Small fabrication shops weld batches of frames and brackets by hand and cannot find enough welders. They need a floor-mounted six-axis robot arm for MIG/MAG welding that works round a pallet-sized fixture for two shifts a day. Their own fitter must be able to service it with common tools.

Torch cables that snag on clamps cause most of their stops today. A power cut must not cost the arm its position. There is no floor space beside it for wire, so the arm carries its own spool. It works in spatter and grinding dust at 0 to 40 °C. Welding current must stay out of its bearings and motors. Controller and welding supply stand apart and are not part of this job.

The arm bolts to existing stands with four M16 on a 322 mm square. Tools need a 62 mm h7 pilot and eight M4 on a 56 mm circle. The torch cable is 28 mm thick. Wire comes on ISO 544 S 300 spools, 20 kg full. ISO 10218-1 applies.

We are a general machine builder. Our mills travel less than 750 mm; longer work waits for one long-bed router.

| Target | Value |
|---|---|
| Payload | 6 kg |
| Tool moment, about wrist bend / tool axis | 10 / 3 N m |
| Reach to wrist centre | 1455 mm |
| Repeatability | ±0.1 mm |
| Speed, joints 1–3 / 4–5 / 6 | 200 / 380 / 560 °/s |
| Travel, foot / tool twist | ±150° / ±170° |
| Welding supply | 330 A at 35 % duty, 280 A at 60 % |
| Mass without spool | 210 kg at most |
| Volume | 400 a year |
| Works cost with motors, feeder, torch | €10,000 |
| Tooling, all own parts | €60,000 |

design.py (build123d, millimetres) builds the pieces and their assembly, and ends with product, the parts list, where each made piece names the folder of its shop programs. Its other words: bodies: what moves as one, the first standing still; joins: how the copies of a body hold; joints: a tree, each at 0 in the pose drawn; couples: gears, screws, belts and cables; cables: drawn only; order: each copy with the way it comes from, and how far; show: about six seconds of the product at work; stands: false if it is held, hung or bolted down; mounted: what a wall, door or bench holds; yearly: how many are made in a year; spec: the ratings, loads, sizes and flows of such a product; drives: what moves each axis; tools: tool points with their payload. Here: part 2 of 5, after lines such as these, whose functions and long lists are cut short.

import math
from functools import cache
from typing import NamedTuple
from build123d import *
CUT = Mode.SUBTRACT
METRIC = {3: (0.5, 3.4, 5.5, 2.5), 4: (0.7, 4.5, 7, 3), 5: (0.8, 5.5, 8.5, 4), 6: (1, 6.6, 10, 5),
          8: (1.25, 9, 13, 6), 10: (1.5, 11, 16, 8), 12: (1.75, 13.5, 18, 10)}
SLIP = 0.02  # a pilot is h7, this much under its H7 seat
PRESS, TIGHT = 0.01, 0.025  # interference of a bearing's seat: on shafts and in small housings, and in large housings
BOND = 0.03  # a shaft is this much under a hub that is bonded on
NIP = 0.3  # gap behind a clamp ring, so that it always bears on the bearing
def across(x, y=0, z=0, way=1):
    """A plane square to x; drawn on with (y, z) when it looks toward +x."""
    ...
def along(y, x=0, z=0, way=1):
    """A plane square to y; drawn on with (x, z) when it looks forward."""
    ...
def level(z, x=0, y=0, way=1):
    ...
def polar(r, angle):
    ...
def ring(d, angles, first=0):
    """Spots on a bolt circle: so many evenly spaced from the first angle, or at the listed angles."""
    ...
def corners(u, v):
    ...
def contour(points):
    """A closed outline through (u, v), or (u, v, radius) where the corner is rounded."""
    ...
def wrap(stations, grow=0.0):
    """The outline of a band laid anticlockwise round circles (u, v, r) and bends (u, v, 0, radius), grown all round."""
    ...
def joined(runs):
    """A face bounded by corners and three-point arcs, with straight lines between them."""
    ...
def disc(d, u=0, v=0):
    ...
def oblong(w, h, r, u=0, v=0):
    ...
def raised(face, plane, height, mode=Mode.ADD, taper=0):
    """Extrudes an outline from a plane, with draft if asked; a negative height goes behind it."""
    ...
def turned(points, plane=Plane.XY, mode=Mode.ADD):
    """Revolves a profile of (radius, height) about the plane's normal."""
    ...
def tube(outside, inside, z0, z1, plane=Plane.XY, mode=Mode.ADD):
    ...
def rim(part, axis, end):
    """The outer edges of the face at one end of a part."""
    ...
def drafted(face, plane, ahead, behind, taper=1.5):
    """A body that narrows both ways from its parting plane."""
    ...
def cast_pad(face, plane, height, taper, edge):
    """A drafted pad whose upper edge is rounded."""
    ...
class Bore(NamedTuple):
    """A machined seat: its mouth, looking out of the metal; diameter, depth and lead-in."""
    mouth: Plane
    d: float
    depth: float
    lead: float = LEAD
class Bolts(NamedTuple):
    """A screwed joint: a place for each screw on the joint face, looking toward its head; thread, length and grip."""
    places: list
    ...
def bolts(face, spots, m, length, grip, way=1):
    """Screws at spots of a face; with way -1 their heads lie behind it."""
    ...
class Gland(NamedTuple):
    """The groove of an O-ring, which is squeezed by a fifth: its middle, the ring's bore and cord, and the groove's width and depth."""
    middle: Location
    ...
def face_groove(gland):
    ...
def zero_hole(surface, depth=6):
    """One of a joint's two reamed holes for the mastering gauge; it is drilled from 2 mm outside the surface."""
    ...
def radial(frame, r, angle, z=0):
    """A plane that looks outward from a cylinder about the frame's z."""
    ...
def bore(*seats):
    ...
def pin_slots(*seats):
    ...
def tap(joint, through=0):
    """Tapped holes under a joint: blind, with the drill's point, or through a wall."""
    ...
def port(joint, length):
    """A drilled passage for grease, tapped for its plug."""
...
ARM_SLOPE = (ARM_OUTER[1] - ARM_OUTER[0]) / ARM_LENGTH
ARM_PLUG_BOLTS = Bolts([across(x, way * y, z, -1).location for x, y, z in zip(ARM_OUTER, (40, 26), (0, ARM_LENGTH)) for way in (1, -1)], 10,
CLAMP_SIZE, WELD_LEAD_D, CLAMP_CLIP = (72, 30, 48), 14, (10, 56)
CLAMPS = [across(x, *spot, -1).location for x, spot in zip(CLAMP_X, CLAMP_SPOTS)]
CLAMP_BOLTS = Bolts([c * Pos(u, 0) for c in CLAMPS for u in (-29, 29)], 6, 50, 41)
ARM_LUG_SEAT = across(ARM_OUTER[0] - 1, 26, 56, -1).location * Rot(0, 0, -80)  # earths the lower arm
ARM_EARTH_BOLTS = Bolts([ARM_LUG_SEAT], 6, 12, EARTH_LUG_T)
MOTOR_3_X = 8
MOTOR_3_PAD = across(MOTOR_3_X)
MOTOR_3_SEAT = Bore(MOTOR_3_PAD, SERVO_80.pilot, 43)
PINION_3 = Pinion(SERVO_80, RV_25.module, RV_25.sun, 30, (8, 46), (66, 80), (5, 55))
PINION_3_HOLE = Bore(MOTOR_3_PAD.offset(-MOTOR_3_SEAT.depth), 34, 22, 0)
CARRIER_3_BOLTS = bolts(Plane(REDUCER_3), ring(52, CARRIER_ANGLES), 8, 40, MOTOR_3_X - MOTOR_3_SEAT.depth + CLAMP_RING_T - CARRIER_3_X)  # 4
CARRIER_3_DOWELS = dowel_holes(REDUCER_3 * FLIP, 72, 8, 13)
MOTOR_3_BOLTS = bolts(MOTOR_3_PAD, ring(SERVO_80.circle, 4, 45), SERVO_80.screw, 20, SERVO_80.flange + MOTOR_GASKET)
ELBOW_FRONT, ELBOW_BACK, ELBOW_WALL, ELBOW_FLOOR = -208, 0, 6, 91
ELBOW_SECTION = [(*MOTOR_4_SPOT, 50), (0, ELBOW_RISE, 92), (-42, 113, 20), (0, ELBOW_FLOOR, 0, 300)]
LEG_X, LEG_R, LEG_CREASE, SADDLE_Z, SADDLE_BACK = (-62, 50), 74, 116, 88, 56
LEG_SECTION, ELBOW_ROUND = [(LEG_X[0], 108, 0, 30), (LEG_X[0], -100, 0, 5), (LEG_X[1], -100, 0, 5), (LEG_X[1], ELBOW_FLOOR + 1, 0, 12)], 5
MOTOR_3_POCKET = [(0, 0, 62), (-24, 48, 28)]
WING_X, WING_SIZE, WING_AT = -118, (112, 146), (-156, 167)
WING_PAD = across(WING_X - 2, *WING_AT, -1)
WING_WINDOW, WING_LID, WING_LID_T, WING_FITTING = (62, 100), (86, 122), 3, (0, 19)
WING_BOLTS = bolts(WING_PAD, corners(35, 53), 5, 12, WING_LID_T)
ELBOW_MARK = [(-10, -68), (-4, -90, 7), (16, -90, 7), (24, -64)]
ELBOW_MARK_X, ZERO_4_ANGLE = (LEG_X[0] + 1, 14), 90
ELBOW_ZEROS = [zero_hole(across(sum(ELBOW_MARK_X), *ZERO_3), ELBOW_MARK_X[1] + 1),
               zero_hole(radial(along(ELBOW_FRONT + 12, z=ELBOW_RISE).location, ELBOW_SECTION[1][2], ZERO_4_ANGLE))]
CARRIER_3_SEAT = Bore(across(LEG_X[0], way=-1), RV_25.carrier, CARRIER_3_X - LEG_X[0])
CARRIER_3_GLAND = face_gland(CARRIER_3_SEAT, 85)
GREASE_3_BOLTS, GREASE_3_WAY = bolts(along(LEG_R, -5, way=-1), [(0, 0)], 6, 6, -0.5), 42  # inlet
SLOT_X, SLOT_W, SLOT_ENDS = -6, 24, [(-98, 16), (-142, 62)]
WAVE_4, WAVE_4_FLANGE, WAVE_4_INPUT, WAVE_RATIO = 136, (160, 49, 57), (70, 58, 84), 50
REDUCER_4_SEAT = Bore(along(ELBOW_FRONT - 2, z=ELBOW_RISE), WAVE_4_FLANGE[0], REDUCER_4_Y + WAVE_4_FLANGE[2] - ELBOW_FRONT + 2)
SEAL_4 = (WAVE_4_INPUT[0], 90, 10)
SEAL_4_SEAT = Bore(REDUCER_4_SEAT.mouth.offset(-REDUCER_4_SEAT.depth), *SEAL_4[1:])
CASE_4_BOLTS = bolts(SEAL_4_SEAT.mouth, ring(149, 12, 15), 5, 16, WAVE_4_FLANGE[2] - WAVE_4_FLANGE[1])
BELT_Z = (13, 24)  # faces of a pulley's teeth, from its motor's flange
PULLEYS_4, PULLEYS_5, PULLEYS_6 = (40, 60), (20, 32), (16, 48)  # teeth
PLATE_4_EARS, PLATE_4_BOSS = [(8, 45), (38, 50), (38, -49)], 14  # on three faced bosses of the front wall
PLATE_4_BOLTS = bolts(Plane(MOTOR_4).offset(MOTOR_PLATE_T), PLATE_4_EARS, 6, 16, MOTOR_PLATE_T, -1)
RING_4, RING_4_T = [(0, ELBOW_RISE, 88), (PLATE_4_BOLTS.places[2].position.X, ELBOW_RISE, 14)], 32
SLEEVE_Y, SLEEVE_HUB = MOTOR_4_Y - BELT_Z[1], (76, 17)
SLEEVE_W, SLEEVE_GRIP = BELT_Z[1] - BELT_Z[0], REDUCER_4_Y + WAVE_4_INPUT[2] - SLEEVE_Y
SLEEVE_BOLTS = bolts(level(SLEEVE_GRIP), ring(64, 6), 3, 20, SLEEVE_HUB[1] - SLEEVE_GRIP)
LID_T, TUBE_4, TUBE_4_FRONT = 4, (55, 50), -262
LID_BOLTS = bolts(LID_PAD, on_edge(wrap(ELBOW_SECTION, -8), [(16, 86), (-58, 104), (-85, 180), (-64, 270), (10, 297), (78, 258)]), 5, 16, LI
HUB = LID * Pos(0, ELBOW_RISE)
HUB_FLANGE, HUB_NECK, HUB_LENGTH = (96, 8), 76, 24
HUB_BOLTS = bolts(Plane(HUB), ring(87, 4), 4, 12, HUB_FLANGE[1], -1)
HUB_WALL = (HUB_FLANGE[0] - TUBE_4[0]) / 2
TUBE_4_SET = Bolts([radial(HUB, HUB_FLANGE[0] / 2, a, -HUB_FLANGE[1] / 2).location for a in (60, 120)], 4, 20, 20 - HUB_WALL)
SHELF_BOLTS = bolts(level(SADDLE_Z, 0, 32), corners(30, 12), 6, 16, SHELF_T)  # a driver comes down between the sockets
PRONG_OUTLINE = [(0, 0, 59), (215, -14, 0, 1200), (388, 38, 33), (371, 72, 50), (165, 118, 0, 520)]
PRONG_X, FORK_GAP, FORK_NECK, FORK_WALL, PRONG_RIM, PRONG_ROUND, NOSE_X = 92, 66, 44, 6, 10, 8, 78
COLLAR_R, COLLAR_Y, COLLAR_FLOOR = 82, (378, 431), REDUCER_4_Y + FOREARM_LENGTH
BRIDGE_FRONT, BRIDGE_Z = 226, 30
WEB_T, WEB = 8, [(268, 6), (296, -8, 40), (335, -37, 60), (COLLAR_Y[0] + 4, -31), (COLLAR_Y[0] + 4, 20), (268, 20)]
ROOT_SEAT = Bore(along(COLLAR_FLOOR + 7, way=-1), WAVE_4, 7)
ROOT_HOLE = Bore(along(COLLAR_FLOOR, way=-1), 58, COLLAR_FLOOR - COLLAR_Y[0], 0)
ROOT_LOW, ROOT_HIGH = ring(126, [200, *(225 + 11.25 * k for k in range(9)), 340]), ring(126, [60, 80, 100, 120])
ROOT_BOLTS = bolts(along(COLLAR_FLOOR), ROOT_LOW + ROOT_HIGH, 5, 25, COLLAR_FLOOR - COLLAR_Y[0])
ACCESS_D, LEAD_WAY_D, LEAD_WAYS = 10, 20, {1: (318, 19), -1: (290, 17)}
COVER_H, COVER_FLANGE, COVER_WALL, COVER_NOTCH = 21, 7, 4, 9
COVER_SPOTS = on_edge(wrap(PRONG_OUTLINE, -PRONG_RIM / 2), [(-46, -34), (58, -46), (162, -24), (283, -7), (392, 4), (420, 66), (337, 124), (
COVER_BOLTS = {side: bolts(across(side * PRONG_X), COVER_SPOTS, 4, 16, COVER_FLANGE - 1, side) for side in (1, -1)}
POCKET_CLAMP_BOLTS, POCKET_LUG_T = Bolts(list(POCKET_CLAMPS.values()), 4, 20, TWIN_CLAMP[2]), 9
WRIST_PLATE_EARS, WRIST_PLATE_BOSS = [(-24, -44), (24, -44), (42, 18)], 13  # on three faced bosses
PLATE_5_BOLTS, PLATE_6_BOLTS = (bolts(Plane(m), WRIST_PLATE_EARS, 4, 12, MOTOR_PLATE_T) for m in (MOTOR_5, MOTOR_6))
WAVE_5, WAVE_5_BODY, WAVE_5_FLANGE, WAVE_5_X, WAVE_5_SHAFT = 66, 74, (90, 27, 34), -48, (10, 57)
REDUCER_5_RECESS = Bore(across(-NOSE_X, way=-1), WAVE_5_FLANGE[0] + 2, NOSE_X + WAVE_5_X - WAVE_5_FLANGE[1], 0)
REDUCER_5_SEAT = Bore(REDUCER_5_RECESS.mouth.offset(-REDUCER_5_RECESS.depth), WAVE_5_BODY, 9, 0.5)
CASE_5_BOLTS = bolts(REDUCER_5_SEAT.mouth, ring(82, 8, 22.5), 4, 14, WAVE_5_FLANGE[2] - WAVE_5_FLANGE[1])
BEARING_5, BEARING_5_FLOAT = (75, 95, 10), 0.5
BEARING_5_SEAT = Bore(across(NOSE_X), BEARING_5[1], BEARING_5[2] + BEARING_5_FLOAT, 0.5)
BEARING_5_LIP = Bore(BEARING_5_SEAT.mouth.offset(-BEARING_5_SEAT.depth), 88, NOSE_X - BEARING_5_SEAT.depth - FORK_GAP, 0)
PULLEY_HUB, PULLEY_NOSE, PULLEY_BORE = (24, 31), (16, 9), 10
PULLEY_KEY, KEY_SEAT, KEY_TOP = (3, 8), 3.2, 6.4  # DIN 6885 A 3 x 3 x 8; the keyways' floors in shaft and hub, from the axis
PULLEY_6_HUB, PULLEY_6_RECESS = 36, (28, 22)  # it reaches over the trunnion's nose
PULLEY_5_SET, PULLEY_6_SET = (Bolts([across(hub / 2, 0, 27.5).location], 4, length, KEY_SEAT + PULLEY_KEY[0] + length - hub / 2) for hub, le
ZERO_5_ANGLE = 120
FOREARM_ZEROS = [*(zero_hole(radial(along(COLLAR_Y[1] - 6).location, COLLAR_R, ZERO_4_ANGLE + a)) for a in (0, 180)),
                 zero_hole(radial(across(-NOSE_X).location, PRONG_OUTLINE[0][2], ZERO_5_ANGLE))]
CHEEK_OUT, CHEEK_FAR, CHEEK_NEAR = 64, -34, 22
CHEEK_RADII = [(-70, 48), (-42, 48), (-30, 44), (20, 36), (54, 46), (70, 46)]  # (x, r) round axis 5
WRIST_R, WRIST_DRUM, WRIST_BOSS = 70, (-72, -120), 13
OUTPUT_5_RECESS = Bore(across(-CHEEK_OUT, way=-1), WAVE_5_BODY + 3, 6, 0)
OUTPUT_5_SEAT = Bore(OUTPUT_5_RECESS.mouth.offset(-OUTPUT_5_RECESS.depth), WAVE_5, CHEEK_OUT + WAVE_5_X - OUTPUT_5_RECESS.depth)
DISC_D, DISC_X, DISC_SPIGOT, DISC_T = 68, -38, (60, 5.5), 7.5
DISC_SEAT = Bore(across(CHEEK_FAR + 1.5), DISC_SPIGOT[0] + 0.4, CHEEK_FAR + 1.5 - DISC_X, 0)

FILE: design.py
OUTPUT_5_BOLTS = bolts(across(WAVE_5_X), ring(54, 16, 11.25), 3, 25, DISC_X + DISC_T - WAVE_5_X)
CHAMBER = Bore(across(CHEEK_OUT), 62, 40)  # for the bevel gears
CHAMBER_LIP = Bore(CHAMBER.mouth.offset(-CHAMBER.depth), DISC_SEAT.d, CHEEK_OUT - CHAMBER.depth - CHEEK_NEAR + 1.5, 0)  # the sealing cap stops on it
CAP_6 = (CHAMBER.d, 5)
TRUNNION = CHAMBER.mouth.location
TRUNNION_SHOULDER = (80, NOSE_X - CHEEK_OUT, NOSE_X - CHEEK_OUT + BEARING_5_FLOAT)  # bears on the inner ring alone; the collar beyond it shuts the outer ring in
TRUNNION_SPIGOT, TRUNNION_COLLAR, TRUNNION_NOSE = 3, (90, TRUNNION_SHOULDER[2], TRUNNION_SHOULDER[1] + 3), (26, 31)
TRUNNION_BOLTS = bolts(CHAMBER.mouth, ring(69, 6, 30), 3, 25, TRUNNION_COLLAR[2])
# Two 6800 in the trunnion, the outer one under the belt. Their turning inner rings are tight (m5), which takes about 9 um of a mean C3 clearance of 15;
# their outer rings slide in (H7)
BEARING_6A, BEARING_6A_Z = (10, 19, 5), (9, 26)
PULLEY_SPACER = (12, 10.1, 1)  # between the outer one's inner ring and the pulley
SEAL_6C = (BEARING_6A[0], 16, 4)  # between them, keeps the grease from the belt
BEVEL_GREASE_BOLTS = Bolts([radial(across(56).location, CHEEK_RADII[-1][1], a).location for a in (60, -60)], 6, 6, -0.5)  # inlet and outlet
BEVEL_MODULE, BEVEL_TEETH, BEVEL_FACE, BEVEL_PLAY = 1, (15, 30), 5, 0.03  # a lapped pair, shimmed to this backlash
MODULE_6, PINION_6_TEETH, GEAR_6_TEETH, SHIFT_6 = 1, 12, 80, 0.35
OFFSET_6 = MODULE_6 * (PINION_6_TEETH + GEAR_6_TEETH) / 2
BEVEL_PINION, BEVEL_WHEEL = across(OFFSET_6).location, along(0, OFFSET_6).location
PINION_6_TURN = Rot(0, 0, 180 / PINION_6_TEETH)
BEVEL_SHAFT = (6, 11, 24, 12.5, 27, 59)  # from the cones' apex: nose d, its start and end; collar d and its end; far end
# Two 698 on the offset shaft, clamped between a shoulder and a keeper; the shim on the shoulder sets the bevel wheel's mesh
GEAR_FLOOR, SHOULDER_6, SHIM_6, BEARING_6B = 82, 35, (19, 13, 0.3), (8, 19, 6)
BEARING_6B_Z = (SHOULDER_6 + SHIM_6[2], GEAR_FLOOR + NIP - BEARING_6B[2])
BEVEL_SHAFT_FLAT, BEVEL_PINION_HUB, BEVEL_WHEEL_HUB = 2.6, [(12, BEVEL_SHAFT[2])], [(16, 28), (11, BEARING_6B_Z[0])]
BEVEL_PINION_SET = Bolts([across(6, 0, 20).location], 3, 3, -0.4)
BEVEL_WHEEL_SET = Bolts([PINION_6_TURN * across(8, 0, 18).location], 4, 4, -0.5)
PINION_6_COLLAR, PINION_6_Z, PINION_6_TOP, PINION_6_FLAT = 10, (86, 105), 9, 3.5
PINION_6_LEAD = (2.2, 1)  # the teeth's ends are chamfered to their root, to lead the gears in: radial and axial
AXIS_6 = along(0).location
GEAR_ROOM = Bore(along(WRIST_DRUM[1]), 112, -WRIST_DRUM[1] - GEAR_FLOOR)
SEAL_6A = (50, 62, 7)
SEAL_6A_SEAT = Bore(GEAR_ROOM.mouth.offset(-GEAR_ROOM.depth), *SEAL_6A[1:], 0.5)
WRIST_HOLE = Bore(SEAL_6A_SEAT.mouth.offset(-SEAL_6A_SEAT.depth), 54, 5, 0)
SHAFT_6_HOLE = Bore(along(-GEAR_FLOOR, OFFSET_6), BEARING_6B[1], GEAR_FLOOR - SHOULDER_6, 0.3)
SHAFT_6_WAY = Bore(along(-SHOULDER_6, OFFSET_6), 16, 8, 0)
KEEPER_T, KEEPER_HOLE, KEEPER_SPOTS = 2, 15, [(OFFSET_6 - 2, 15), (OFFSET_6 - 2, -15)]
KEEPER_BOLTS = bolts(level(GEAR_FLOOR), KEEPER_SPOTS, 3, 8, NIP + KEEPER_T)
# Levels from here on are counted from the wrist centre along axis 6
GEAR_6_Z, GEAR_6_HUB = (92, 104), 74
# A split gear lies behind the flange gear. Four springs turn the two against each other with 4 x 42 N x 31 mm = 5.2 N m, more than the
# 3 N m that a tool may ask, so that they bear on both flanks of the pinion's teeth and the stage has no play
SPLIT_Z, SPLIT_SLOT, SPLIT_RING = (87, GEAR_6_Z[0]), 6.5, (55, 48.6, 1.2)  # its faces; slots round the screws' heads; snap ring
SPLIT_SPRING, SPLIT_FITTED, SPLIT_R = (0.9, 5, 15, 9), 12, 31  # wire, outside, free length, coils: 14 N/mm
SPLIT_POCKET, SPLIT_SEAT = (5.4, SPLIT_SPRING[2] + 1, 2.7), (8.6, 3.4)  # a pocket takes its spring uncompressed; a cross slot gives it a flat end
# The split gear is laid on the free springs, SPLIT_WIND degrees off its place, and wound up with a pin spanner. A 3 mm aligning pin, pushed in from the tool face
# through the flange and both gears, then holds the two rows of teeth in line. It is drawn when they are in mesh, and a plug closes its hole
SPLIT_WIND, ALIGN_D, ALIGN_SPOTS = 6, 3, ring(56, 4, 61)
SPRING_SEATS = [Rot(0, 0, 90 * k) * Pos(SPLIT_R, 0, GEAR_6_Z[0]) for k in range(4)]
BEARING_6, BEARING_6_Z = (70, 86, 8), 116  # crossed rollers
BEARING_PLATE_R, BEARING_PLATE_Z = 74, (106, -WRIST_DRUM[1], 127)
# The pinion is straddled: its tip runs in a needle bearing HK 0608 in the bearing plate, which a dowel in a slot clocks on the drum. The whole face then bears:
# with the split gear's preload and the shaft's bending, 1170 MPa on the flanks at the rated 12 N m, and 1400 at 24 N m with 350 at the roots
NEEDLE_6 = (6, 10, 8)
NEEDLE_6_SEAT = Bore(level(BEARING_PLATE_Z[0], OFFSET_6, 0, -1), NEEDLE_6[1] - TIGHT, NEEDLE_6[2], 0.3)
WRIST_DOWEL, SHORT_DOWEL = Bore(Plane(Rot(0, 0, 90) * Pos(63, 0, BEARING_PLATE_Z[1])), 4, 6, 0), 10  # its hole in the drum, and its length
PLATE_DOWEL_HOLE = Bore(Plane(WRIST_DOWEL.mouth.location * FLIP), WRIST_DOWEL.d, SHORT_DOWEL - WRIST_DOWEL.depth + 0.5, 0)
DRUM_DOWEL_HOLE = WRIST_DOWEL._replace(mouth=Plane(AXIS_6 * WRIST_DOWEL.mouth.location))
BEARING_PLATE_BOLTS = bolts(level(BEARING_PLATE_Z[1]), ring(134, [36, 72, 108, 144, 216, 252, 288, 324]), 4, 12, 3)
BEARING_PLATE_GLAND = Gland(Pos(0, 0, 116), 108.8, 2, 3, 1.6)
GREASE_6_BOLTS = Bolts([AXIS_6 * Rot(0, 0, a) * across(WRIST_R, z=100).location for a in (234, 270)], 6, 6, -0.5)  # inlet and outlet
RETAINER_D, RETAINER_Z, RETAINER_BORE = 112, 135, 81
RETAINER_BOLTS = bolts(level(BEARING_PLATE_Z[2]), ring(100, 8, 22.5), 5, 16, RETAINER_Z - BEARING_PLATE_Z[2])
SEAL_6B = (75, 85, 5)
FLANGE_BORE, FLANGE_TAIL, FLANGE_PILOT, FLANGE_Z = 44, 74, (62, 6), 142
GEAR_6_CIRCLE, GEAR_6_PAIR = 60, (30, 46)  # two screws between each spring and the next
GEAR_6_BOLTS = bolts(level(BEARING_6_Z), [spot for a in GEAR_6_PAIR for spot in ring(GEAR_6_CIRCLE, 4, a)], 3, 30, BEARING_6_Z - GEAR_6_Z[0], -1)
ALIGN_BOLTS, ALIGN_WAY = bolts(level(FLANGE_Z), ALIGN_SPOTS[:1], 4, 5, -0.5), FLANGE_Z - BEARING_6_Z + 1  # the aligning pin's way and its plug
TOOL_BOLTS = bolts(level(FLANGE_Z), ring(56, 8), 4, 12, 5)
TOOL_PIN = Bore(level(FLANGE_Z, *polar(27, 22.5)), 4, 8, 0)
TOOL_PIN_LENGTH, TOOL_SINK = 14, 7.5  # pin and screw heads end 3 mm or more short of the torch
INSULATOR_D, INSULATOR_T, INSULATOR_SKIRT = 100, 12, (76, 5)
# The torch is centred on a spigot and clocked by a pin. Its screws run in headed steel inserts, set in from behind and sunk 3.5 mm. They and the tool screws
# are tightened to 1.5 N m (1.9 kN), which presses the laminate with 85 MPa at most, square to its plies, where it bears 300
MOUNT_Z, MOUNT_PILOT, MOUNT_INSERT, INSERT_SINK = FLANGE_Z + INSULATOR_T, (68, 2), (5.5, 8, 7.8, 1), (8, 4.5)  # insert: d, length, head, its thickness; its counterbore
MOUNT_BOLTS = bolts(level(MOUNT_Z), ring(90, 6), 4, 14, 5)
MOUNT_PIN = Bore(level(MOUNT_Z, *polar(43, 30)), 4, 6, 0)
INSERT_SEATS = [Bore(Plane(place * Pos(0, 0, -INSULATOR_T) * FLIP), *INSERT_SINK, 0) for place in MOUNT_BOLTS.places]
ZERO_6_ANGLE = 270
WRIST_ZEROS = [zero_hole(radial(across(-54).location, CHEEK_RADII[0][1], ZERO_5_ANGLE - BEND)), zero_hole(radial(AXIS_6, WRIST_R, ZERO_6_ANGLE, 113))]
FLANGE_ZERO = zero_hole(radial(WORLD, INSULATOR_D / 2, ZERO_6_ANGLE, FLANGE_Z + INSULATOR_T / 2))
# Collision mount (r, level) and torch neck
MOUNT_PROFILE = [(37, 159), (37, 168), (35.5, 169), (35.5, 200), (34, 201), (34, 203), (35.5, 204), (35.5, 209), (34, 210), (34, 212), (36, 213),
                 (40, 228, 20), (40, 246), (38.5, 247), (38.5, 249), (41, 250), (41, 255), (39, 256), (39, 258), (40.5, 259), (40, 264), (31, 274),
                 (31, 276), (33, 277), (33, 282), (27, 284), (27, 287), (29, 288), (28, 293), (17, 294), (17, 331)]
CLAMP_BLOCK, MOUNT_BUTTON = (46, 294, 324), radial(WORLD, 35, -9, 182)
NECK_D, NECK_START, NECK_STRAIGHT, NECK_BEND, NECK_R, NECK_TAIL = 17, 331, 428, 29, 90, 40
NOZZLE = (20, 14, 84)  # diameter, length of its brass seat, length in all


# ---------------------------------------------------------------- Castings


@cache
def base_room():
    """Open below, and behind for the connector plate."""
    with BuildPart() as room:
        inside = DRUM_R - DRUM_WALL
        turned([(0, -20), (inside + 1.6, -20), (inside - 2, BASE_DECK[0], 10), (BASE_BOSS / 2 - 6, BASE_DECK[0], 4), (BASE_BOSS / 2 - 10, BASE_BOSS_Z[0], 4), (0, BASE_BOSS_Z[0])])
        raised(oblong(BOX_W - 22, BASE_DECK[0] - 12, 10, v=BASE_DECK[0] / 2 + 3), along(BOX_BACK - 16), 110)
        raised(oblong(*WINDOW, 12), PLATE_PAD.offset(-20), 40)
        raised(oblong(30, TIE_W + 2, 6), TIE_PAD, -10, CUT)
        tube(EARTH_BOSS, 0, -10, 0, Plane(BASE_LUG), CUT)
    return room.part


@cache
def base_skin():
    with BuildPart() as base:
        raised(oblong(FOOT, FOOT, FOOT_CORNER), Plane.XY, FOOT_T, taper=2)
        fillet(rim(base.part, Axis.Z, -1), 1.5)
        # drum, with the well in which reducer 1 turns
        turned([(0, 2), (DRUM_R + 4.5, 2), (DRUM_R + 4.4, FOOT_T + 0.1), (DRUM_R + 1.3, FOOT_T + 0.2, 3), (DRUM_R - 2.2, DRUM_H, 2), (DRUM_R - 9.5, DRUM_H, 2),
                (DRUM_R - 11, BASE_DECK[1], 5), (BASE_BOSS / 2 + 1, BASE_DECK[1], 4), (BASE_BOSS / 2, BASE_BOSS_Z[1]), (0, BASE_BOSS_Z[1])])
        with BuildPart() as box:
            raised(oblong(BOX_W, BOX_BACK - 92, 14, v=BOX_BACK / 2 + 44), Plane.XY, BOX_H, taper=1.1)
            fillet(rim(box.part, Axis.Z, -1), 6)
            tube(2 * DRUM_R - 12, 0, BASE_DECK[0] + 4, BOX_H + 1, mode=CUT)
        raised(oblong(PLATE_SIZE[0] - 6, PLATE_SIZE[1], 8), PLATE_PAD, 10)
    return base.part


def make_base():
    with BuildPart() as base:
        add(base_skin())
        chamfer(rim(base.part, Axis.Z, 0), BASE_BREAK)
        add(base_room(), mode=CUT)
        bore(BASE_SEAT, TUBE_1_SEAT, TUBE_1_HOLE, BASE_ZERO, *ANCHOR_SEATS, *ANCHOR_HOLES, *FOOT_DOWELS, *FOOT_MOUTHS)
        raised(oblong(*STOP_1_RECESS), STOP_1_PAD, 5, CUT)
        clear(CARRIER_1_BOLTS, sink=5)
        for joint in (PLATE_BOLTS, TIE_BOLTS, BASE_EARTH_BOLTS):
            tap(joint)
        tap(STOP_FOOT_BOLTS, through=22)
        tap(DRUM_BOLTS.offset(1), through=12)
        raised(wrap([(PLUG_CUTTER / 2, way * PLUG_FLAT / 2, PLUG_CUTTER / 2) for way in (1, -1)]), PLUG_SEAT, PLUG_FLAT, CUT)
    return base.part


@cache
def turret_room():
    """Under the deck: the gear chamber, and the hollow between its wall and the skirt."""
    with BuildPart() as room:
        skirt = DRUM_R - DRUM_WALL
        turned([(0, SKIRT_Z - 20), (skirt + 2, SKIRT_Z - 20), (skirt, DECK_UNDER, 8), (RING_BOSS_R - 14, DECK_UNDER + 4, 8), (RING_BOSS_R - 14, 262, 8), (RING_BOSS_R, 250, 6),
                (RING_BOSS_R, RV_100_Z[2]), (GEAR_ROOM_R + 2, RV_100_Z[2]), (GEAR_ROOM_R + 2, 250), (GEAR_ROOM_R + 8, 256, 6), (GEAR_ROOM_R + 8, DECK_UNDER + 4, 8),
                (SEAL_1[1] / 2 + 11, DECK_UNDER + 4, 3), (SEAL_1[1] / 2 + 7, SEAL_1_SEAT.mouth.origin.Z), (0, SEAL_1_SEAT.mouth.origin.Z)])
        # the chamber's wall runs up through the pedestal's pocket, and keeps the grease in
        with BuildPart():
            raised(oblong(*PEDESTAL_POCKET[:2], 12, *PEDESTAL_POCKET[2:]), level(DECK_UNDER - 4), 42, taper=4)
            tube(2 * RING_BOSS_R - 27, 2 * GEAR_ROOM_R + 15, SKIRT_Z, SHOULDER_Z, mode=CUT)
        # bosses: motor 1, the wall round its pinion and the two pads
        raised(oblong(MOTOR_PAD - 10, MOTOR_PAD - 10, 12), MOTOR_1_PAD, -23, CUT)
        with BuildPart(mode=CUT):
            tube(PINION_1_ROOM.d + 18, 0, -72, -10, MOTOR_1_PAD)
            tube(2 * GEAR_ROOM_R + 6, 0, 200, 320, mode=CUT)
        for y in PAD_Y:
            raised(oblong(PAD_SIZE - 4, PAD_SIZE, 8, y, PAD_Z), across(PAD_X), -34, CUT)
    return room.part


@cache
def cup():
    """The cup round motor 2, on its pedestal."""
    axis = across(0, SHOULDER_Y, SHOULDER_Z)
    with BuildPart() as body:
        raised(wrap(CUP_OUTLINE), axis.offset(CUP_BACK), 250)
        fillet(rim(body.part, Axis.X, 0), 2)
        raised(wrap(CUP_HOLLOW), axis.offset(CUP_FLOOR), 200, CUT)
        loft([along(y) * joined([[Vector(*p) for p in curve], [Vector(200, curve[2][1])], [Vector(200, curve[0][1])]]) for y, curve in CUP_RIM.items()], ruled=True, mode=CUT)
        tube(2 * DRUM_R + 20, 0, 200, DECK_UNDER + 2, mode=CUT)
        fillet(body.faces().filter_by(GeomType.BSPLINE).edges().sort_by(Axis.Z)[1:], CUP_ROUND)
        raised(oblong(MOTOR_PAD, MOTOR_PAD, 24), MOTOR_2_PAD, CUP_FLOOR - MOTOR_2_X - 2)
        raised(wrap([(*polar(r, KEY_WAY_ANGLE), KEY_WAY_BOSS / 2) for r in (MOTOR_PAD / 2, CUP_HOLLOW[0][2] - 3)]), KEY_WAY_FACE, CUP_FLOOR - MOTOR_2_X)
        turned([(DRUM_R - 3, 200), (DRUM_R - 3, DECK_RIM_Z - 3), (DRUM_R + 100, DECK_RIM_Z + 34), (DRUM_R + 100, 200)], mode=CUT)
        # the wells for the carrier's screws and for the reducer
        turned([(0, 1), (MOTOR_2_WELL / 2, 1), (MOTOR_2_WELL / 2, -40), (0, -40)], MOTOR_2_PAD, CUT)
        hub = CARRIER_2_SEAT.mouth.origin.X
        turned([(0, CUP_BACK - 1), (CUP_WELL[0] / 2, CUP_BACK - 1), (CUP_WELL[0] / 2, CUP_WELL[1], 6), (77, CUP_WELL[1], 4), (76, hub), (0, hub)], axis, CUT)
    return body.part


@cache
def turret_skin():
    with BuildPart() as turret:
        turned([(0, SKIRT_Z), (DRUM_R + 1.5, SKIRT_Z), (DRUM_R - 0.5, DECK_RIM_Z, 7), (110, DECK_Z), (0, DECK_Z)])
        add(cup())
        raised(oblong(MOTOR_PAD, MOTOR_PAD, 16), MOTOR_1_PAD, -14)
        raised(oblong(26, ANCHOR_W, 8), ANCHOR_PAD, -10)
        with BuildPart() as lug:
            raised(contour([(LUG_Y, LUG_Z[0], 4), (-DRUM_R + 3, LUG_Z[0]), (-DRUM_R + 3, LUG_Z[1] + 10), (LUG_Y, LUG_Z[1] - 10, 8)]), across(-LUG_W / 2), LUG_W)
            fillet([e for end in (0, -1) for e in rim(lug.part, Axis.X, end) if (e @ 0.5).Y < -DRUM_R], LUG_ROUND)
        for y in PAD_Y:
            raised(oblong(PAD_SIZE, PAD_SIZE, 4, y, PAD_Z), across(PAD_X), -32)
        for place, way in zip(STOP_2_BOLTS.places, (1, -1)):
            ear = [(-38, 60), (-38, 14), (-22, 14), (-14, -7), (12, -7), (12, 24)]
            raised(contour([(u, -way * v) for u, v in ear]), Plane(place), -STOP_2_T)
    return turret.part

def make_turret():
    with BuildPart() as turret:
        add(turret_skin())
        add(turret_room(), mode=CUT)
        bore(CASE_1_SEAT, SEAL_1_SEAT, TUBE_1_EXIT, MOTOR_1_SEAT, PINION_1_ROOM, MOTOR_2_SEAT, CARRIER_2_SEAT, PINION_2_HOLE, *TURRET_ZEROS)
        pin_slots(*CARRIER_2_DOWELS)
        face_groove(CARRIER_2_GLAND)
        clear(CARRIER_2_BOLTS, sink=8)
        for joint in (CASE_1_BOLTS, MOTOR_1_BOLTS, MOTOR_2_BOLTS, STAND_BOLTS, STOP_2_BOLTS, BOND_BOLTS):
            tap(joint)
        for joint in (GREASE_1_BOLTS, ANCHOR_BOLTS):
            tap(joint, through=22)
        port(KEY_WAY_BOLTS, KEY_WAY)
        port(GREASE_2_BOLTS, GREASE_2_WAY)
    return turret.part


def arm_body(wall=0):
    """The lower arm without its bosses; with a wall, the room inside it."""
    with BuildPart() as body:
        if wall:
            raised(wrap(ARM_OUTLINE, -wall), across(ARM_INNER - wall), -100, taper=2)
        else:
            drafted(wrap(ARM_OUTLINE), across(ARM_PARTING), ARM_INNER - ARM_PARTING, 100, 2)
        split(bisect_by=Plane((ARM_OUTER[0] + wall, 0, 0), z_dir=(1, 0, -ARM_SLOPE)))
        fillet(rim(body.part, Axis.X, 0), ARM_ROUND - wall)
        fillet(rim(body.part, Axis.X, -1), 5)
    return body.part


@cache
def arm_room():
    """The hollow of the lower arm, with the two openings behind the reducers."""
    with BuildPart() as room:
        add(arm_body(ARM_WALL))
        for seat, cap, boss in ((ARM_SEAT_2, CAP_2_SEAT, ARM_BOSS_2), (ARM_SEAT_3, CAP_3_SEAT, ARM_BOSS_3)):
            tube(2 * boss + 8, 0, -cap.depth - 3, 10, cap.mouth, CUT)
            tube(cap.d - 8, 0, -seat.depth - cap.depth - 6, 25, seat.mouth)
        for place in CLAMP_BOLTS.places + ARM_EARTH_BOLTS.places:
            tube(18, 0, -20, 0, Plane(place), CUT)
    return room.part


@cache
def arm_skin():
    with BuildPart() as arm:
        add(arm_body())
        turned([(0, -16), (ARM_BOSS_2 + 1, -16), (ARM_BOSS_2, 0, 1), (0, 0)], ARM_SEAT_2.mouth)
        turned([(0, -37), (ARM_BOSS_3 + 1, -37), (ARM_BOSS_3, 0, 1), (0, 0)], ARM_SEAT_3.mouth)
        inner = across(ARM_INNER - 2)
        for spot in ARM_BUTTONS:
            raised(disc(24, *spot), inner, 6, taper=20)
        cast_pad(contour(ARM_LUG), inner, ARM_LUG_X - ARM_INNER + 2, 3, 1.5)
        cast_pad(contour(ARM_BLOCK), across(ARM_PARTING), ARM_BLOCK_X - ARM_PARTING, 1.5, 3)
        cast_pad(contour(ARM_BLEND), across(ARM_PARTING), ARM_BLEND_X - ARM_PARTING, 16, 3)
        cast_pad(Rot(0, 0, ARM_MARK_ANGLE) * contour(ARM_MARK), across(ARM_PARTING, z=ARM_LENGTH), ARM_MARK_X - ARM_PARTING, 2, 1.5)
        raised(disc(EARTH_BOSS + 1), Plane(ARM_LUG_SEAT).offset(-6), 6, taper=5)
        for clamp in CLAMPS:
            raised(oblong(CLAMP_SIZE[0] + 2, CLAMP_SIZE[1] + 2, 6), Plane(clamp).offset(-10), 10, taper=3)
        raised(oblong(ARM_GATE[0], 8, 1, v=3 - ARM_OUTLINE[0][2]), across(ARM_PARTING), -ARM_GATE[1], taper=1)
    return arm.part


def make_lower_arm():
    with BuildPart() as arm:
        add(arm_skin())
        add(arm_room(), mode=CUT)
        bore(ARM_SEAT_2, CAP_2_SEAT, ARM_SEAT_3, CAP_3_SEAT, *ARM_ZEROS)
        for joint in (CASE_2_BOLTS, CASE_3_BOLTS, CLAMP_BOLTS, ARM_EARTH_BOLTS):
            tap(joint)
        tap(ARM_PLUG_BOLTS.offset(1), through=12)
        for place, length in zip(OUTLET_BOLTS.places, OUTLET_WAY):
            port(OUTLET_BOLTS._replace(places=[place]), length)
        turned([(0, 2), (OUTLET_DIMPLE / 2, 2), (0, 2 - OUTLET_DIMPLE / 2)], Plane(OUTLET_BOLTS.places[0]), CUT)
    return arm.part


def elbow_side(grow=0):
    """The elbow seen along axis 3: boss, saddle, housing and the sloping front of the leg."""
    return wrap([(0, 0, LEG_R), (SADDLE_BACK + 4, SADDLE_Z + 6, 0, 14), (SADDLE_BACK, 330, 0, 20), (ELBOW_FRONT, 330, 0, 20), (ELBOW_FRONT, LEG_CREASE, 0, 16)], grow)


@cache
def elbow_room():
    """The gear housing, open behind; the wing, open at its side; and the hollow of the leg, with a floor that keeps fingers from the belt."""
    with BuildPart() as room:
        raised(wrap(ELBOW_SECTION, -ELBOW_WALL), along(ELBOW_BACK + 20), 240)
        raised(oblong(WING_SIZE[0] - 16, WING_SIZE[1] - 18, 14), WING_PAD.offset(-14), -60)
        raised(contour([(-167, 89), (-92, -2, 8), (-56, 48, 6), (-66, 112), (-112, 112), (-112, 89)]), across(LEG_X[0] + ELBOW_WALL + 2), LEG_X[1] - LEG_X[0] - 2 * ELBOW_WALL - 4)
        raised(oblong(170, 150, 8, 0, SADDLE_Z - 97) - disc(MOTOR_3_SEAT.d + 24), across(LEG_X[0] + 13), MOTOR_3_X - LEG_X[0] - 36)
        with BuildPart(mode=Mode.INTERSECT):
            drafted(elbow_side(-ELBOW_WALL - 2), across(0), 160, 160)
        raised(oblong(*WING_WINDOW, 12), WING_PAD.offset(20), -40)
        raised(wrap(RING_4), along(REDUCER_4_SEAT.mouth.origin.Y), -RING_4_T, CUT)
        tube(SEAL_4[1] - 6, 0, -40, 25, REDUCER_4_SEAT.mouth)
        for place in LID_BOLTS.places:
            turned([(0, 0), (8, 0), (8, -20), (0, -30)], Plane(place), CUT)
        for place in PLATE_4_BOLTS.places:
            turned([(0, 0), (PLATE_4_BOSS / 2, 0), (PLATE_4_BOSS / 2, -24), (13, -34), (13, -56), (0, -56)], Plane(place), CUT)
        # the slot through which motor 3's leads leave the leg
        (y0, z0), (y1, z1) = SLOT_ENDS
        slope = Plane((SLOT_X, (y0 + y1) / 2, (z0 + z1) / 2), x_dir=(1, 0, 0), z_dir=(0, z0 - z1, y1 - y0))
        raised(wrap([(0, way * math.dist(*SLOT_ENDS) / 2, SLOT_W / 2) for way in (1, -1)]), slope.offset(-12), 34)
    return room.part


@cache
def elbow_skin():
    with BuildPart() as elbow:
        with BuildPart(mode=Mode.PRIVATE) as side:
            drafted(elbow_side(), across(0), 160, 160)
        section = wrap([*ELBOW_SECTION[:2], *LEG_SECTION])
        raised(section, along(SADDLE_BACK + 30), 320)
        add(side.part, mode=Mode.INTERSECT)
        on_flank = lambda e: section.outer_wire().distance_to(((e @ 0.5).X, (e @ 0.5).Z)) < 0.01
        fillet([e for e in elbow.edges() if on_flank(e) and abs((e % 0.5).Y) < 0.9999 and (e @ 0.5).Y < 0], ELBOW_ROUND)
        with BuildPart() as wing:
            raised(oblong(WING_SIZE[0] + 6, WING_SIZE[1] + 4, 16), across(-40, *WING_AT), WING_X + 40, taper=1.5)
            fillet(rim(wing.part, Axis.X, 0), ELBOW_ROUND)
            add(side.part, mode=Mode.INTERSECT)
        raised(oblong(400, 200, 0.1, v=ELBOW_BACK + 100), level(SADDLE_Z), 300, CUT)
        raised(oblong(WING_LID[0], WING_LID[1], 10), WING_PAD, -6)
        tube(WAVE_4_FLANGE[0] + 10, 0, -12, 0, REDUCER_4_SEAT.mouth)
        raised(contour(ELBOW_MARK), across(ELBOW_MARK_X[0]), ELBOW_MARK_X[1])
        raised(wrap(MOTOR_3_POCKET), across(MOTOR_3_X - 3), 60, CUT)
        raised(oblong(SERVO_80.side + 4, SERVO_80.side + 4, 8), MOTOR_3_PAD, -5)
    return elbow.part


def make_elbow_housing():
    with BuildPart() as elbow:
        add(elbow_skin())
        add(elbow_room(), mode=CUT)
        bore(CARRIER_3_SEAT, MOTOR_3_SEAT, PINION_3_HOLE, REDUCER_4_SEAT, SEAL_4_SEAT, *ELBOW_ZEROS)
        pin_slots(*CARRIER_3_DOWELS)
        face_groove(CARRIER_3_GLAND)
        port(GREASE_3_BOLTS, GREASE_3_WAY)
        clear(CARRIER_3_BOLTS)
        for joint in (MOTOR_3_BOLTS, LID_BOLTS, PLATE_4_BOLTS, SHELF_BOLTS):
            tap(joint)
        for joint in (CASE_4_BOLTS, WING_BOLTS):
            tap(joint, through=16)
    return elbow.part


def bridge_block(wall=0):
    """The room that the motor bridge may take, less a wall."""
    return Solid.extrude(across(-FORK_GAP - 12) * oblong(400, 200, 12 - wall, BRIDGE_FRONT + wall + 200, BRIDGE_Z + wall + 100), (2 * FORK_GAP + 24, 0, 0))


def fork_gap(wall=0, bridge=True):
    """The space between the prongs and under the motor bridge, grown by a wall."""
    side = [(FORK_GAP + wall, -90), (FORK_GAP + wall, 165, 200), (FORK_NECK + wall, 280, 150), (FORK_NECK + wall, 440)]
    with BuildPart() as gap:
        raised(contour(side + [(-x, *rest) for x, *rest in side[::-1]]), level(-100), 250)
        if bridge:
            add(bridge_block(wall), mode=CUT)
    return gap.part


@cache
def forearm_room():
    """The belt pockets of both prongs, and the motor bridge between them."""
    with BuildPart() as room:
        raised(wrap(PRONG_OUTLINE, -PRONG_RIM), across(-PRONG_X - 20), 2 * PRONG_X + 40)
        add(fork_gap(FORK_WALL), mode=CUT)
        tube(2 * COLLAR_R - 2, 0, 0, -70, along(COLLAR_Y[0]), CUT)
        tube(106, 0, -NOSE_X, NOSE_X, across(0), CUT)
        for joint in (PLATE_5_BOLTS, PLATE_6_BOLTS):
            for place in joint.places[:2]:
                turned([(0, 0), (WRIST_PLATE_BOSS / 2, 0), (8, -26), (0, -26)], Plane(place), CUT)
            tube(WRIST_PLATE_BOSS, 0, -17, 0, Plane(joint.places[2]), CUT)
            raised(oblong(12, 34, 5, v=12), Plane(joint.places[2]).offset(-4), -13, CUT)
        for place in POCKET_CLAMP_BOLTS.places:
            raised(oblong(14, 12, 4), Plane(place), -POCKET_LUG_T, CUT)
            raised(oblong(14, 24, 4, v=8), Plane(place).offset(-POCKET_LUG_T), 5, CUT)
            raised(oblong(14, 9, 4, v=15.5), Plane(place).offset(-POCKET_LUG_T), -POCKET_LUG_T, CUT)
    return room.part


@cache
def forearm_skin():
    with BuildPart() as forearm:
        crown = PRONG_X * math.tan(math.radians(1.2))
        drafted(wrap(PRONG_OUTLINE, crown), across(0), PRONG_X, PRONG_X, 1.2)
        add(fork_gap(bridge=False), mode=CUT)
        fillet([e for e in forearm.edges() if all(abs((e @ t).X) < FORK_GAP + 0.1 for t in (0, 0.5, 1))], PRONG_ROUND)
        with BuildPart():
            drafted(wrap(PRONG_OUTLINE, crown + 0.6), across(0), PRONG_X, PRONG_X, 1.2)
            add(bridge_block(), mode=Mode.INTERSECT)
        for x in (FORK_NECK - 0.5, 0.5 - FORK_NECK - WEB_T):
            raised(contour(WEB), across(x), WEB_T)
        length = COLLAR_Y[1] - COLLAR_Y[0]
        turned([(0, 0), (COLLAR_R, 0, 4), (COLLAR_R, length, 1.5), (0, length)], along(COLLAR_Y[0], way=-1))
        tube(WAVE_4 + 6, 0, 0, 40, ROOT_SEAT.mouth, CUT)
    return forearm.part


def make_forearm():
    with BuildPart() as forearm:
        add(forearm_skin())
        add(forearm_room(), mode=CUT)
        bore(ROOT_SEAT, ROOT_HOLE, REDUCER_5_RECESS, REDUCER_5_SEAT, BEARING_5_SEAT, BEARING_5_LIP, *FOREARM_ZEROS)
        clear(ROOT_BOLTS)
        for joint in (*COVER_BOLTS.values(), PLATE_5_BOLTS, PLATE_6_BOLTS):
            tap(joint)
        tap(CASE_5_BOLTS, through=REDUCER_5_SEAT.depth)
        tap(POCKET_CLAMP_BOLTS, through=POCKET_LUG_T)
        # ways for the driver to the upper root screws, and for the motors' leads
        for x, z in ROOT_HIGH:
            tube(ACCESS_D, 0, -FORK_WALL - 2, 2, along(BRIDGE_FRONT, x, z), CUT)
        for side, spot in LEAD_WAYS.items():
            tube(LEAD_WAY_D, 0, FORK_NECK - 4, FORK_NECK + 16, across(0, *spot, side), CUT)
    return forearm.part


@cache
def cover_skin():
    """The near belt cover, standing on its joint face."""
    with BuildPart() as cover:
        with BuildPart() as dome:
            raised(wrap(PRONG_OUTLINE, -2.5), level(COVER_FLANGE), COVER_H - COVER_FLANGE, taper=8)
            fillet(rim(dome.part, Axis.Z, -1), 10)
        raised(wrap(PRONG_OUTLINE), Plane.XY, COVER_FLANGE, taper=2)
    return cover.part


@cache
def cover_room():
    with BuildPart() as room:
        raised(wrap(PRONG_OUTLINE, -6.7), level(-3), COVER_H - COVER_WALL + 3, taper=6)
        fillet(rim(room.part, Axis.Z, -1), 6)
        for spot in COVER_SPOTS:
            turned([(0, -4), (7.3, -4), (9, COVER_H), (0, COVER_H)], level(0, *spot), CUT)
    return room.part


def make_near_cover():
    with BuildPart() as cover:
        add(cover_skin())
        add(cover_room(), mode=CUT)
        clear(COVER_BOLTS[1].within(across(PRONG_X).location), sink=COVER_H, sink_d=COVER_NOTCH)
    return cover.part


def make_far_cover():
    with BuildPart() as cover:
        add(make_near_cover())
        mirror(about=Plane.XZ, mode=Mode.REPLACE)
    return cover.part


@cache
def wrist_skin(flats=CHEEK_OUT):
    with BuildPart() as wrist:
        height = WRIST_DRUM[0] - WRIST_DRUM[1]
        turned([(0, 0), (WRIST_R + 1, 0), (WRIST_R - 0.5, height, 6), (0, height)], along(WRIST_DRUM[1], way=-1))
        for place in BEARING_PLATE_BOLTS.places:
            turned([(0, 0), (WRIST_BOSS / 2 + 0.5, 0), (WRIST_BOSS / 2 - 0.5, -30, 4), (0, -30)], Plane(AXIS_6 * place))
        with BuildPart() as cheeks:
            loft([across(x) * wrap([(0, 0, r), (-100, r + 2, 6), (-100, -r - 2, 6)]) for x, r in CHEEK_RADII], ruled=True)
            turned([(0, 0), (WRIST_R + 0.5, 0), (WRIST_R - 1, height), (WRIST_R + 12, height + 30), (WRIST_R + 12, 200), (0, 200)], along(WRIST_DRUM[1], way=-1), Mode.INTERSECT)
            lean = 0.025  # draft of the inner faces
            raised(contour([(CHEEK_FAR - lean * 60, 60), (CHEEK_FAR - lean * WRIST_DRUM[0], WRIST_DRUM[0] - 0.5, 5), (CHEEK_NEAR + lean * WRIST_DRUM[0], WRIST_DRUM[0] - 0.5, 5), (CHEEK_NEAR + lean * 60, 60)]), level(-80), 160, CUT)
        raised(oblong(2 * flats, 300, 1), level(-100), 200, Mode.INTERSECT)
    return wrist.part


def make_wrist_body():
    with BuildPart() as wrist:
        add(wrist_skin())
        bore(OUTPUT_5_RECESS, OUTPUT_5_SEAT, CHAMBER, CHAMBER_LIP, DISC_SEAT, GEAR_ROOM, SEAL_6A_SEAT, WRIST_HOLE, SHAFT_6_HOLE, SHAFT_6_WAY, DRUM_DOWEL_HOLE, *WRIST_ZEROS)
        clear(OUTPUT_5_BOLTS._replace(grip=DISC_X - WAVE_5_X))
        tap(TRUNNION_BOLTS)
        tap(BEARING_PLATE_BOLTS.within(AXIS_6.inverse()))
        tap(KEEPER_BOLTS.within(AXIS_6.inverse()))
        tap(BEVEL_GREASE_BOLTS.offset(1), through=18)
        tap(GREASE_6_BOLTS.offset(1), through=17)
    return wrist.part


# ---------------------------------------------------------------- Turned and geared pieces

BREAK = 0.5  # chamfer on turned edges


def stepped(outside, inside):
    """The profile of a turned piece from its outer and inner steps (d, from, to), with the ends chamfered."""
    def side(steps, way):
        points = [(d / 2, z) for d, z0, z1 in steps for z in (z0, z1)]
        (r0, z0), (r1, z1) = points[0], points[-1]
        return [(r0 - way * BREAK, z0), (r0, z0 + BREAK), *points[1:-1], (r1, z1 - BREAK), (r1 - way * BREAK, z1)]
    return side(outside, 1) + (side(inside, -1) if inside else [(0, outside[0][1]), (0, outside[-1][2])])[::-1]


def slot(u, v, length, d):
    return wrap([(u - length / 2, v, d / 2), (u + length / 2, v, d / 2)])


def flat(at, z0, z1):
    """Mills a flat on a shaft's +x side."""
    raised(contour([(at + 20, 20), (at, 20), (at, -20), (at + 20, -20)]), level(z0), z1 - z0, CUT)


def grooved(d, z0, z1, gland):
    """The steps of a pilot with an O-ring's groove in it."""
    low, high = (gland.middle.position.Z + way * gland.width / 2 for way in (-1, 1))
    return [(d, z0, low), (gland.d, low, high), (d, high, z1)]


def flare(d, z0, z1):
    """Chamfers both mouths of a tube, where cables bend over them."""
    turned([(0, z0), (d / 2 + FLARE, z0), (d / 2 - 1, z0 + FLARE + 1), (d / 2 - 1, z1 - FLARE - 1), (d / 2 + FLARE, z1), (0, z1)], mode=CUT)


COLLAR_1_Z = BASE_SEAT_Z - TUBE_1_COLLAR[1]
GUARD_TUBE_1 = ([(TUBE_1[0], TUBE_1_Z[0], COLLAR_1_Z), (TUBE_1_COLLAR[0], COLLAR_1_Z, BASE_SEAT_Z), *grooved(TUBE_1[0], BASE_SEAT_Z, TUBE_1_Z[1], TUBE_1_GLAND)],
                [(TUBE_1[1], *TUBE_1_Z)])


def make_guard_tube_1():
    """Keeps the harness off the gears of axis 1."""
    with BuildPart() as guard:
        turned(stepped(*GUARD_TUBE_1))
        flare(TUBE_1[1], *TUBE_1_Z)
    return guard.part


CENTRE_GEAR = ([(PINION_1.module * (GEAR_1_TEETH + 2), 0, GEAR_1_W)], [(GEAR_1_BORE, 0, GEAR_1_BOLTS.grip), (GEAR_1_RECESS[0], GEAR_1_BOLTS.grip, GEAR_1_W)])


def make_centre_gear():
    """First stage of axis 1."""
    with BuildPart() as wheel:
        raised(gear(PINION_1.module, GEAR_1_TEETH), Plane.XY, GEAR_1_W)
        turned(stepped([(200, 0, GEAR_1_W)], CENTRE_GEAR[1]), mode=Mode.INTERSECT)
        clear(GEAR_1_BOLTS.within(GEAR_1))
    return wheel.part


def pinion_blank(p):
    """Hub, a neck for the hob to run out in, and the teeth's tip diameter."""
    neck = [(p.module * (p.teeth - 3), p.hub_z[1], p.teeth_z[0])] * (p.teeth_z[0] > p.hub_z[1])
    return ([(p.hub, *p.hub_z), *neck, (p.module * (p.teeth + 2), *p.teeth_z)],
            [(p.servo.shaft, p.hub_z[0], p.servo.reach), (METRIC[p.screw[0]][1], p.servo.reach, p.teeth_z[1])])


def keyway(servo):
    """Depth of a DIN 6885 hub keyway from the axis, and its end."""
    return servo.shaft / 2 + 0.45 * servo.key, servo.reach - 5


def pinion(p):
    """Keyed on the motor's shaft and drawn on by an end screw."""
    with BuildPart() as wheel:
        outside, inside = pinion_blank(p)
        turned(stepped([*outside[:-1], (outside[-1][0] + 4, *p.teeth_z)], inside))
        with BuildPart(mode=CUT):
            tube(outside[-1][0] + 6, 0, *p.teeth_z)
            raised(gear(p.module, p.teeth), level(p.teeth_z[0]), p.teeth_z[1] - p.teeth_z[0], CUT)
        top, end = keyway(p.servo)
        raised(contour([(top, p.servo.key / 2), (0, p.servo.key / 2), (0, -p.servo.key / 2), (top, -p.servo.key / 2)]), level(p.hub_z[0]), end - p.hub_z[0], CUT)
    return wheel.part


def make_pinion_1():
    return pinion(PINION_1)


def make_pinion_2():
    return pinion(PINION_2)


def make_pinion_3():
    return pinion(PINION_3)


def grooves(teeth, z0, z1):
    """Cuts a pulley's teeth into its rim."""
    with BuildPart() as gaps:
        tube(2 * pulley_radius(teeth) + 8, 0, z0, z1)
        raised(pulley(teeth), level(z0), z1 - z0, CUT)
    add(gaps.part, mode=CUT)


def drive_sleeve(over=0):
    return ([(2 * pulley_radius(PULLEYS_4[1]) + over, 0, SLEEVE_W), (SLEEVE_HUB[0], SLEEVE_W, SLEEVE_HUB[1])],
            [(WAVE_4_INPUT[0], 0, SLEEVE_GRIP), (WAVE_4_INPUT[1], SLEEVE_GRIP, SLEEVE_HUB[1])])


def make_drive_sleeve():
    """Driven pulley of axis 4; it is centred on the reducer's hollow shaft and screwed to its end."""
    with BuildPart() as sleeve:
        turned(stepped(*drive_sleeve(0.1)))
        grooves(PULLEYS_4[1], 0, SLEEVE_W)
        clear(SLEEVE_BOLTS)
    return sleeve.part

LID_HUB = ([(HUB_FLANGE[0], -HUB_FLANGE[1], 0), (HUB_NECK, 0, HUB_LENGTH)], [(TUBE_4[0] + 0.1, -HUB_FLANGE[1], HUB_LENGTH)])


def make_lid_hub():
    """Carries the guard tube, which two set screws hold in it."""
    with BuildPart() as hub:
        turned(stepped(*LID_HUB))
        clear(HUB_BOLTS.within(HUB))
        tap(TUBE_4_SET.within(HUB), through=HUB_WALL + 1)
    return hub.part


TUBE_4_LENGTH = ELBOW_BACK + LID_T + HUB_FLANGE[1] - TUBE_4_FRONT


def make_guard_tube_4():
    """Lines the 50 mm way for the torch cable through axis 4."""
    with BuildPart() as guard:
        tube(*TUBE_4, 0, TUBE_4_LENGTH)
        flare(TUBE_4[1], 0, TUBE_4_LENGTH)
    return guard.part


def pulley_5_blank(over=0):
    return ([(PULLEY_NOSE[0], PULLEY_NOSE[1], BELT_Z[0]), (2 * pulley_radius(PULLEYS_5[1]) + over, *BELT_Z), (PULLEY_HUB[0], BELT_Z[1], PULLEY_HUB[1])],
            [(PULLEY_BORE, PULLEY_NOSE[1], PULLEY_HUB[1])])


def pulley_6_blank(over=0):
    return ([(2 * pulley_radius(PULLEYS_6[1]) + over, *BELT_Z), (PULLEY_6_HUB, BELT_Z[1], PULLEY_HUB[1])],
            [(PULLEY_6_RECESS[0], BELT_Z[0], PULLEY_6_RECESS[1]), (PULLEY_BORE, PULLEY_6_RECESS[1], PULLEY_HUB[1])])


def wrist_pulley(blank, teeth, set_screw):
    """Driven pulley at the wrist's pivot, keyed to its shaft, with a set screw on the key."""
    with BuildPart() as wheel:
        turned(stepped(*blank(0.1)))
        grooves(teeth, *BELT_Z)
        raised(contour([(u + KEY_TOP / 2, v) for u, v in corners(KEY_TOP / 2, PULLEY_KEY[0] / 2)]), Plane.XY, PULLEY_HUB[1], CUT)
        tap(set_screw, through=set_screw.places[0].position.X - 2)
    return wheel.part


def make_pulley_5():
    return wrist_pulley(pulley_5_blank, PULLEYS_5[1], PULLEY_5_SET)


def make_pulley_6():
    return wrist_pulley(pulley_6_blank, PULLEYS_6[1], PULLEY_6_SET)


TRUNNION_LIP = (BEARING_6A_Z[0] + BEARING_6A[2], BEARING_6A_Z[1] - SEAL_6C[2] - 1)
TRUNNION_STEPS = ([(CHAMBER.d - SLIP, -TRUNNION_SPIGOT, 0), (BEARING_5[0] + PRESS, 0, TRUNNION_SHOULDER[1]), TRUNNION_SHOULDER, TRUNNION_COLLAR,
                   (TRUNNION_NOSE[0], TRUNNION_COLLAR[2], TRUNNION_NOSE[1])],
                  [(50, -TRUNNION_SPIGOT, 6), (BEARING_6A[1], 6, TRUNNION_LIP[0]), (14, *TRUNNION_LIP), (SEAL_6C[1], TRUNNION_LIP[1], BEARING_6A_Z[1]),
                   (BEARING_6A[1], BEARING_6A_Z[1], TRUNNION_NOSE[1])])


def make_trunnion():
    """Near pivot of the wrist; the bevel shaft runs inside it."""
    with BuildPart() as trunnion:
        turned(stepped(*TRUNNION_STEPS))
        clear(TRUNNION_BOLTS.within(TRUNNION))
    return trunnion.part


JOURNAL_END = CHEEK_OUT + TRUNNION_NOSE[1] - OFFSET_6
BEVEL_SHAFT_STEPS = [(BEVEL_SHAFT[0] - BOND, *BEVEL_SHAFT[1:3]), (BEVEL_SHAFT[3], BEVEL_SHAFT[2], BEVEL_SHAFT[4]), (BEARING_6A[0] + PRESS, BEVEL_SHAFT[4], JOURNAL_END),
                     (PULLEY_BORE - 0.02, JOURNAL_END, BEVEL_SHAFT[5])]
BEVEL_PINION_FLAT = (BEVEL_SHAFT_FLAT, 17, 23)
BEVEL_KEY = across(KEY_SEAT, 0, (JOURNAL_END + BEVEL_SHAFT[5]) / 2)


def key_outline():
    return wrap([(0, way * (PULLEY_KEY[1] - PULLEY_KEY[0]) / 2, PULLEY_KEY[0] / 2) for way in (1, -1)])


def make_bevel_shaft():
    """On axis 5, from the belt of axis 6 to the bevel pinion."""
    with BuildPart() as shaft:
        turned(stepped(BEVEL_SHAFT_STEPS, []))
        flat(*BEVEL_PINION_FLAT)
        raised(key_outline(), BEVEL_KEY, PULLEY_KEY[0], CUT)
    return shaft.part


PINION_SHAFT_STEPS = [(BEARING_6B[0] - BOND, PINION_6_TOP, BEARING_6B_Z[0]), (BEARING_6B[0] + PRESS / 2, BEARING_6B_Z[0], BEARING_6B_Z[1] + BEARING_6B[2]),
                      (PINION_6_COLLAR, BEARING_6B_Z[1] + BEARING_6B[2], PINION_6_Z[0]), (MODULE_6 * (PINION_6_TEETH + 2 + 2 * SHIFT_6), *PINION_6_Z),
                      (NEEDLE_6[0], PINION_6_Z[1], BEARING_PLATE_Z[0] + NEEDLE_6[2] - 0.5)]
PINION_SHAFT_FLAT = (PINION_6_FLAT, 14, 22)


def make_pinion_shaft():
    """Beside axis 6, from the bevel wheel to the flange's gear."""
    with BuildPart() as shaft:
        (tip, z0, z1), journal = PINION_SHAFT_STEPS[-2:]
        raised(gear(MODULE_6, PINION_6_TEETH, SHIFT_6), level(z0), z1 - z0)
        run, drop = PINION_6_LEAD
        turned([(tip / 2 - run, z1), (tip / 2 + run, z1 - 2 * drop), (tip / 2 + run, z1)], mode=CUT)
        turned(stepped([*PINION_SHAFT_STEPS[:-2], (PINION_6_COLLAR, z0, z1), journal], []))
        flat(*PINION_SHAFT_FLAT)
    return shaft.part


SPACER_Z = (BEARING_6B_Z[0] + BEARING_6B[2], BEARING_6B_Z[1])
BEARING_SPACER = ([(BEARING_6B[1] - 0.1, *SPACER_Z)], [(14, *SPACER_Z)])


def make_bearing_spacer():
    """Between the outer rings on the pinion shaft."""
    with BuildPart() as spacer:
        turned(stepped(*BEARING_SPACER))
    return spacer.part


FLANGE_GEAR = ([(MODULE_6 * (GEAR_6_TEETH + 2 - 2 * SHIFT_6), *GEAR_6_Z), (GEAR_6_HUB, GEAR_6_Z[1], BEARING_6_Z)], [(SEAL_6A[0] + SLIP, GEAR_6_Z[0], BEARING_6_Z)])


def spring_pocket(way):
    """Half of a spring's pocket; it is longer than the spring at one end, so that each gear takes one end's push.
    The flange gear's half (way 1) guides the spring; the split gear's (-1) is wide enough to swing past it as it is wound up."""
    (width, length, _), (span, seat) = SPLIT_POCKET, SPLIT_SEAT
    far_end = [(span / 2, seat, 1.5), (width / 2, seat), (width / 2, length, 1.5)] if way > 0 else [(span / 2, length, 1.5)]
    side = [(span / 2, 0, 1.5), *far_end]
    return contour([(u, way * (v - SPLIT_FITTED / 2), *r) for u, v, *r in side + [(-u, *rest) for u, *rest in side[::-1]]])


def head_slots(width):
    """The split gear's curved slots, each round a pair of screw heads and longer by the angle that it is wound through."""
    r, half, (a0, a1) = GEAR_6_CIRCLE / 2, width / 2, (GEAR_6_PAIR[0] - SPLIT_WIND, GEAR_6_PAIR[1])
    side = lambda radius, *angles: [Vector(*polar(radius, a)) for a in angles]
    end = lambda a, *turns: [Vector(*polar(r, a)) + Vector(*polar(half, a + turn)) for turn in turns]
    outline = joined([side(r + half, a0, (a0 + a1) / 2, a1), end(a1, 0, 90, 180), side(r - half, a1, (a0 + a1) / 2, a0), end(a0, 180, 270, 360)])
    return [Rot(0, 0, 90 * k) * outline for k in range(len(SPRING_SEATS))]


def cut_gear_6(z0, z1):
    """The teeth, and the aligning holes that they are timed to."""
    with BuildPart() as gaps:
        tube(110, 0, z0, z1)
        raised(gear(MODULE_6, GEAR_6_TEETH, -SHIFT_6), level(z0), z1 - z0, CUT)
    add(gaps.part, mode=CUT)
    for spot in ALIGN_SPOTS:
        raised(disc(ALIGN_D, *spot), level(z0), BEARING_6_Z - z0, CUT)
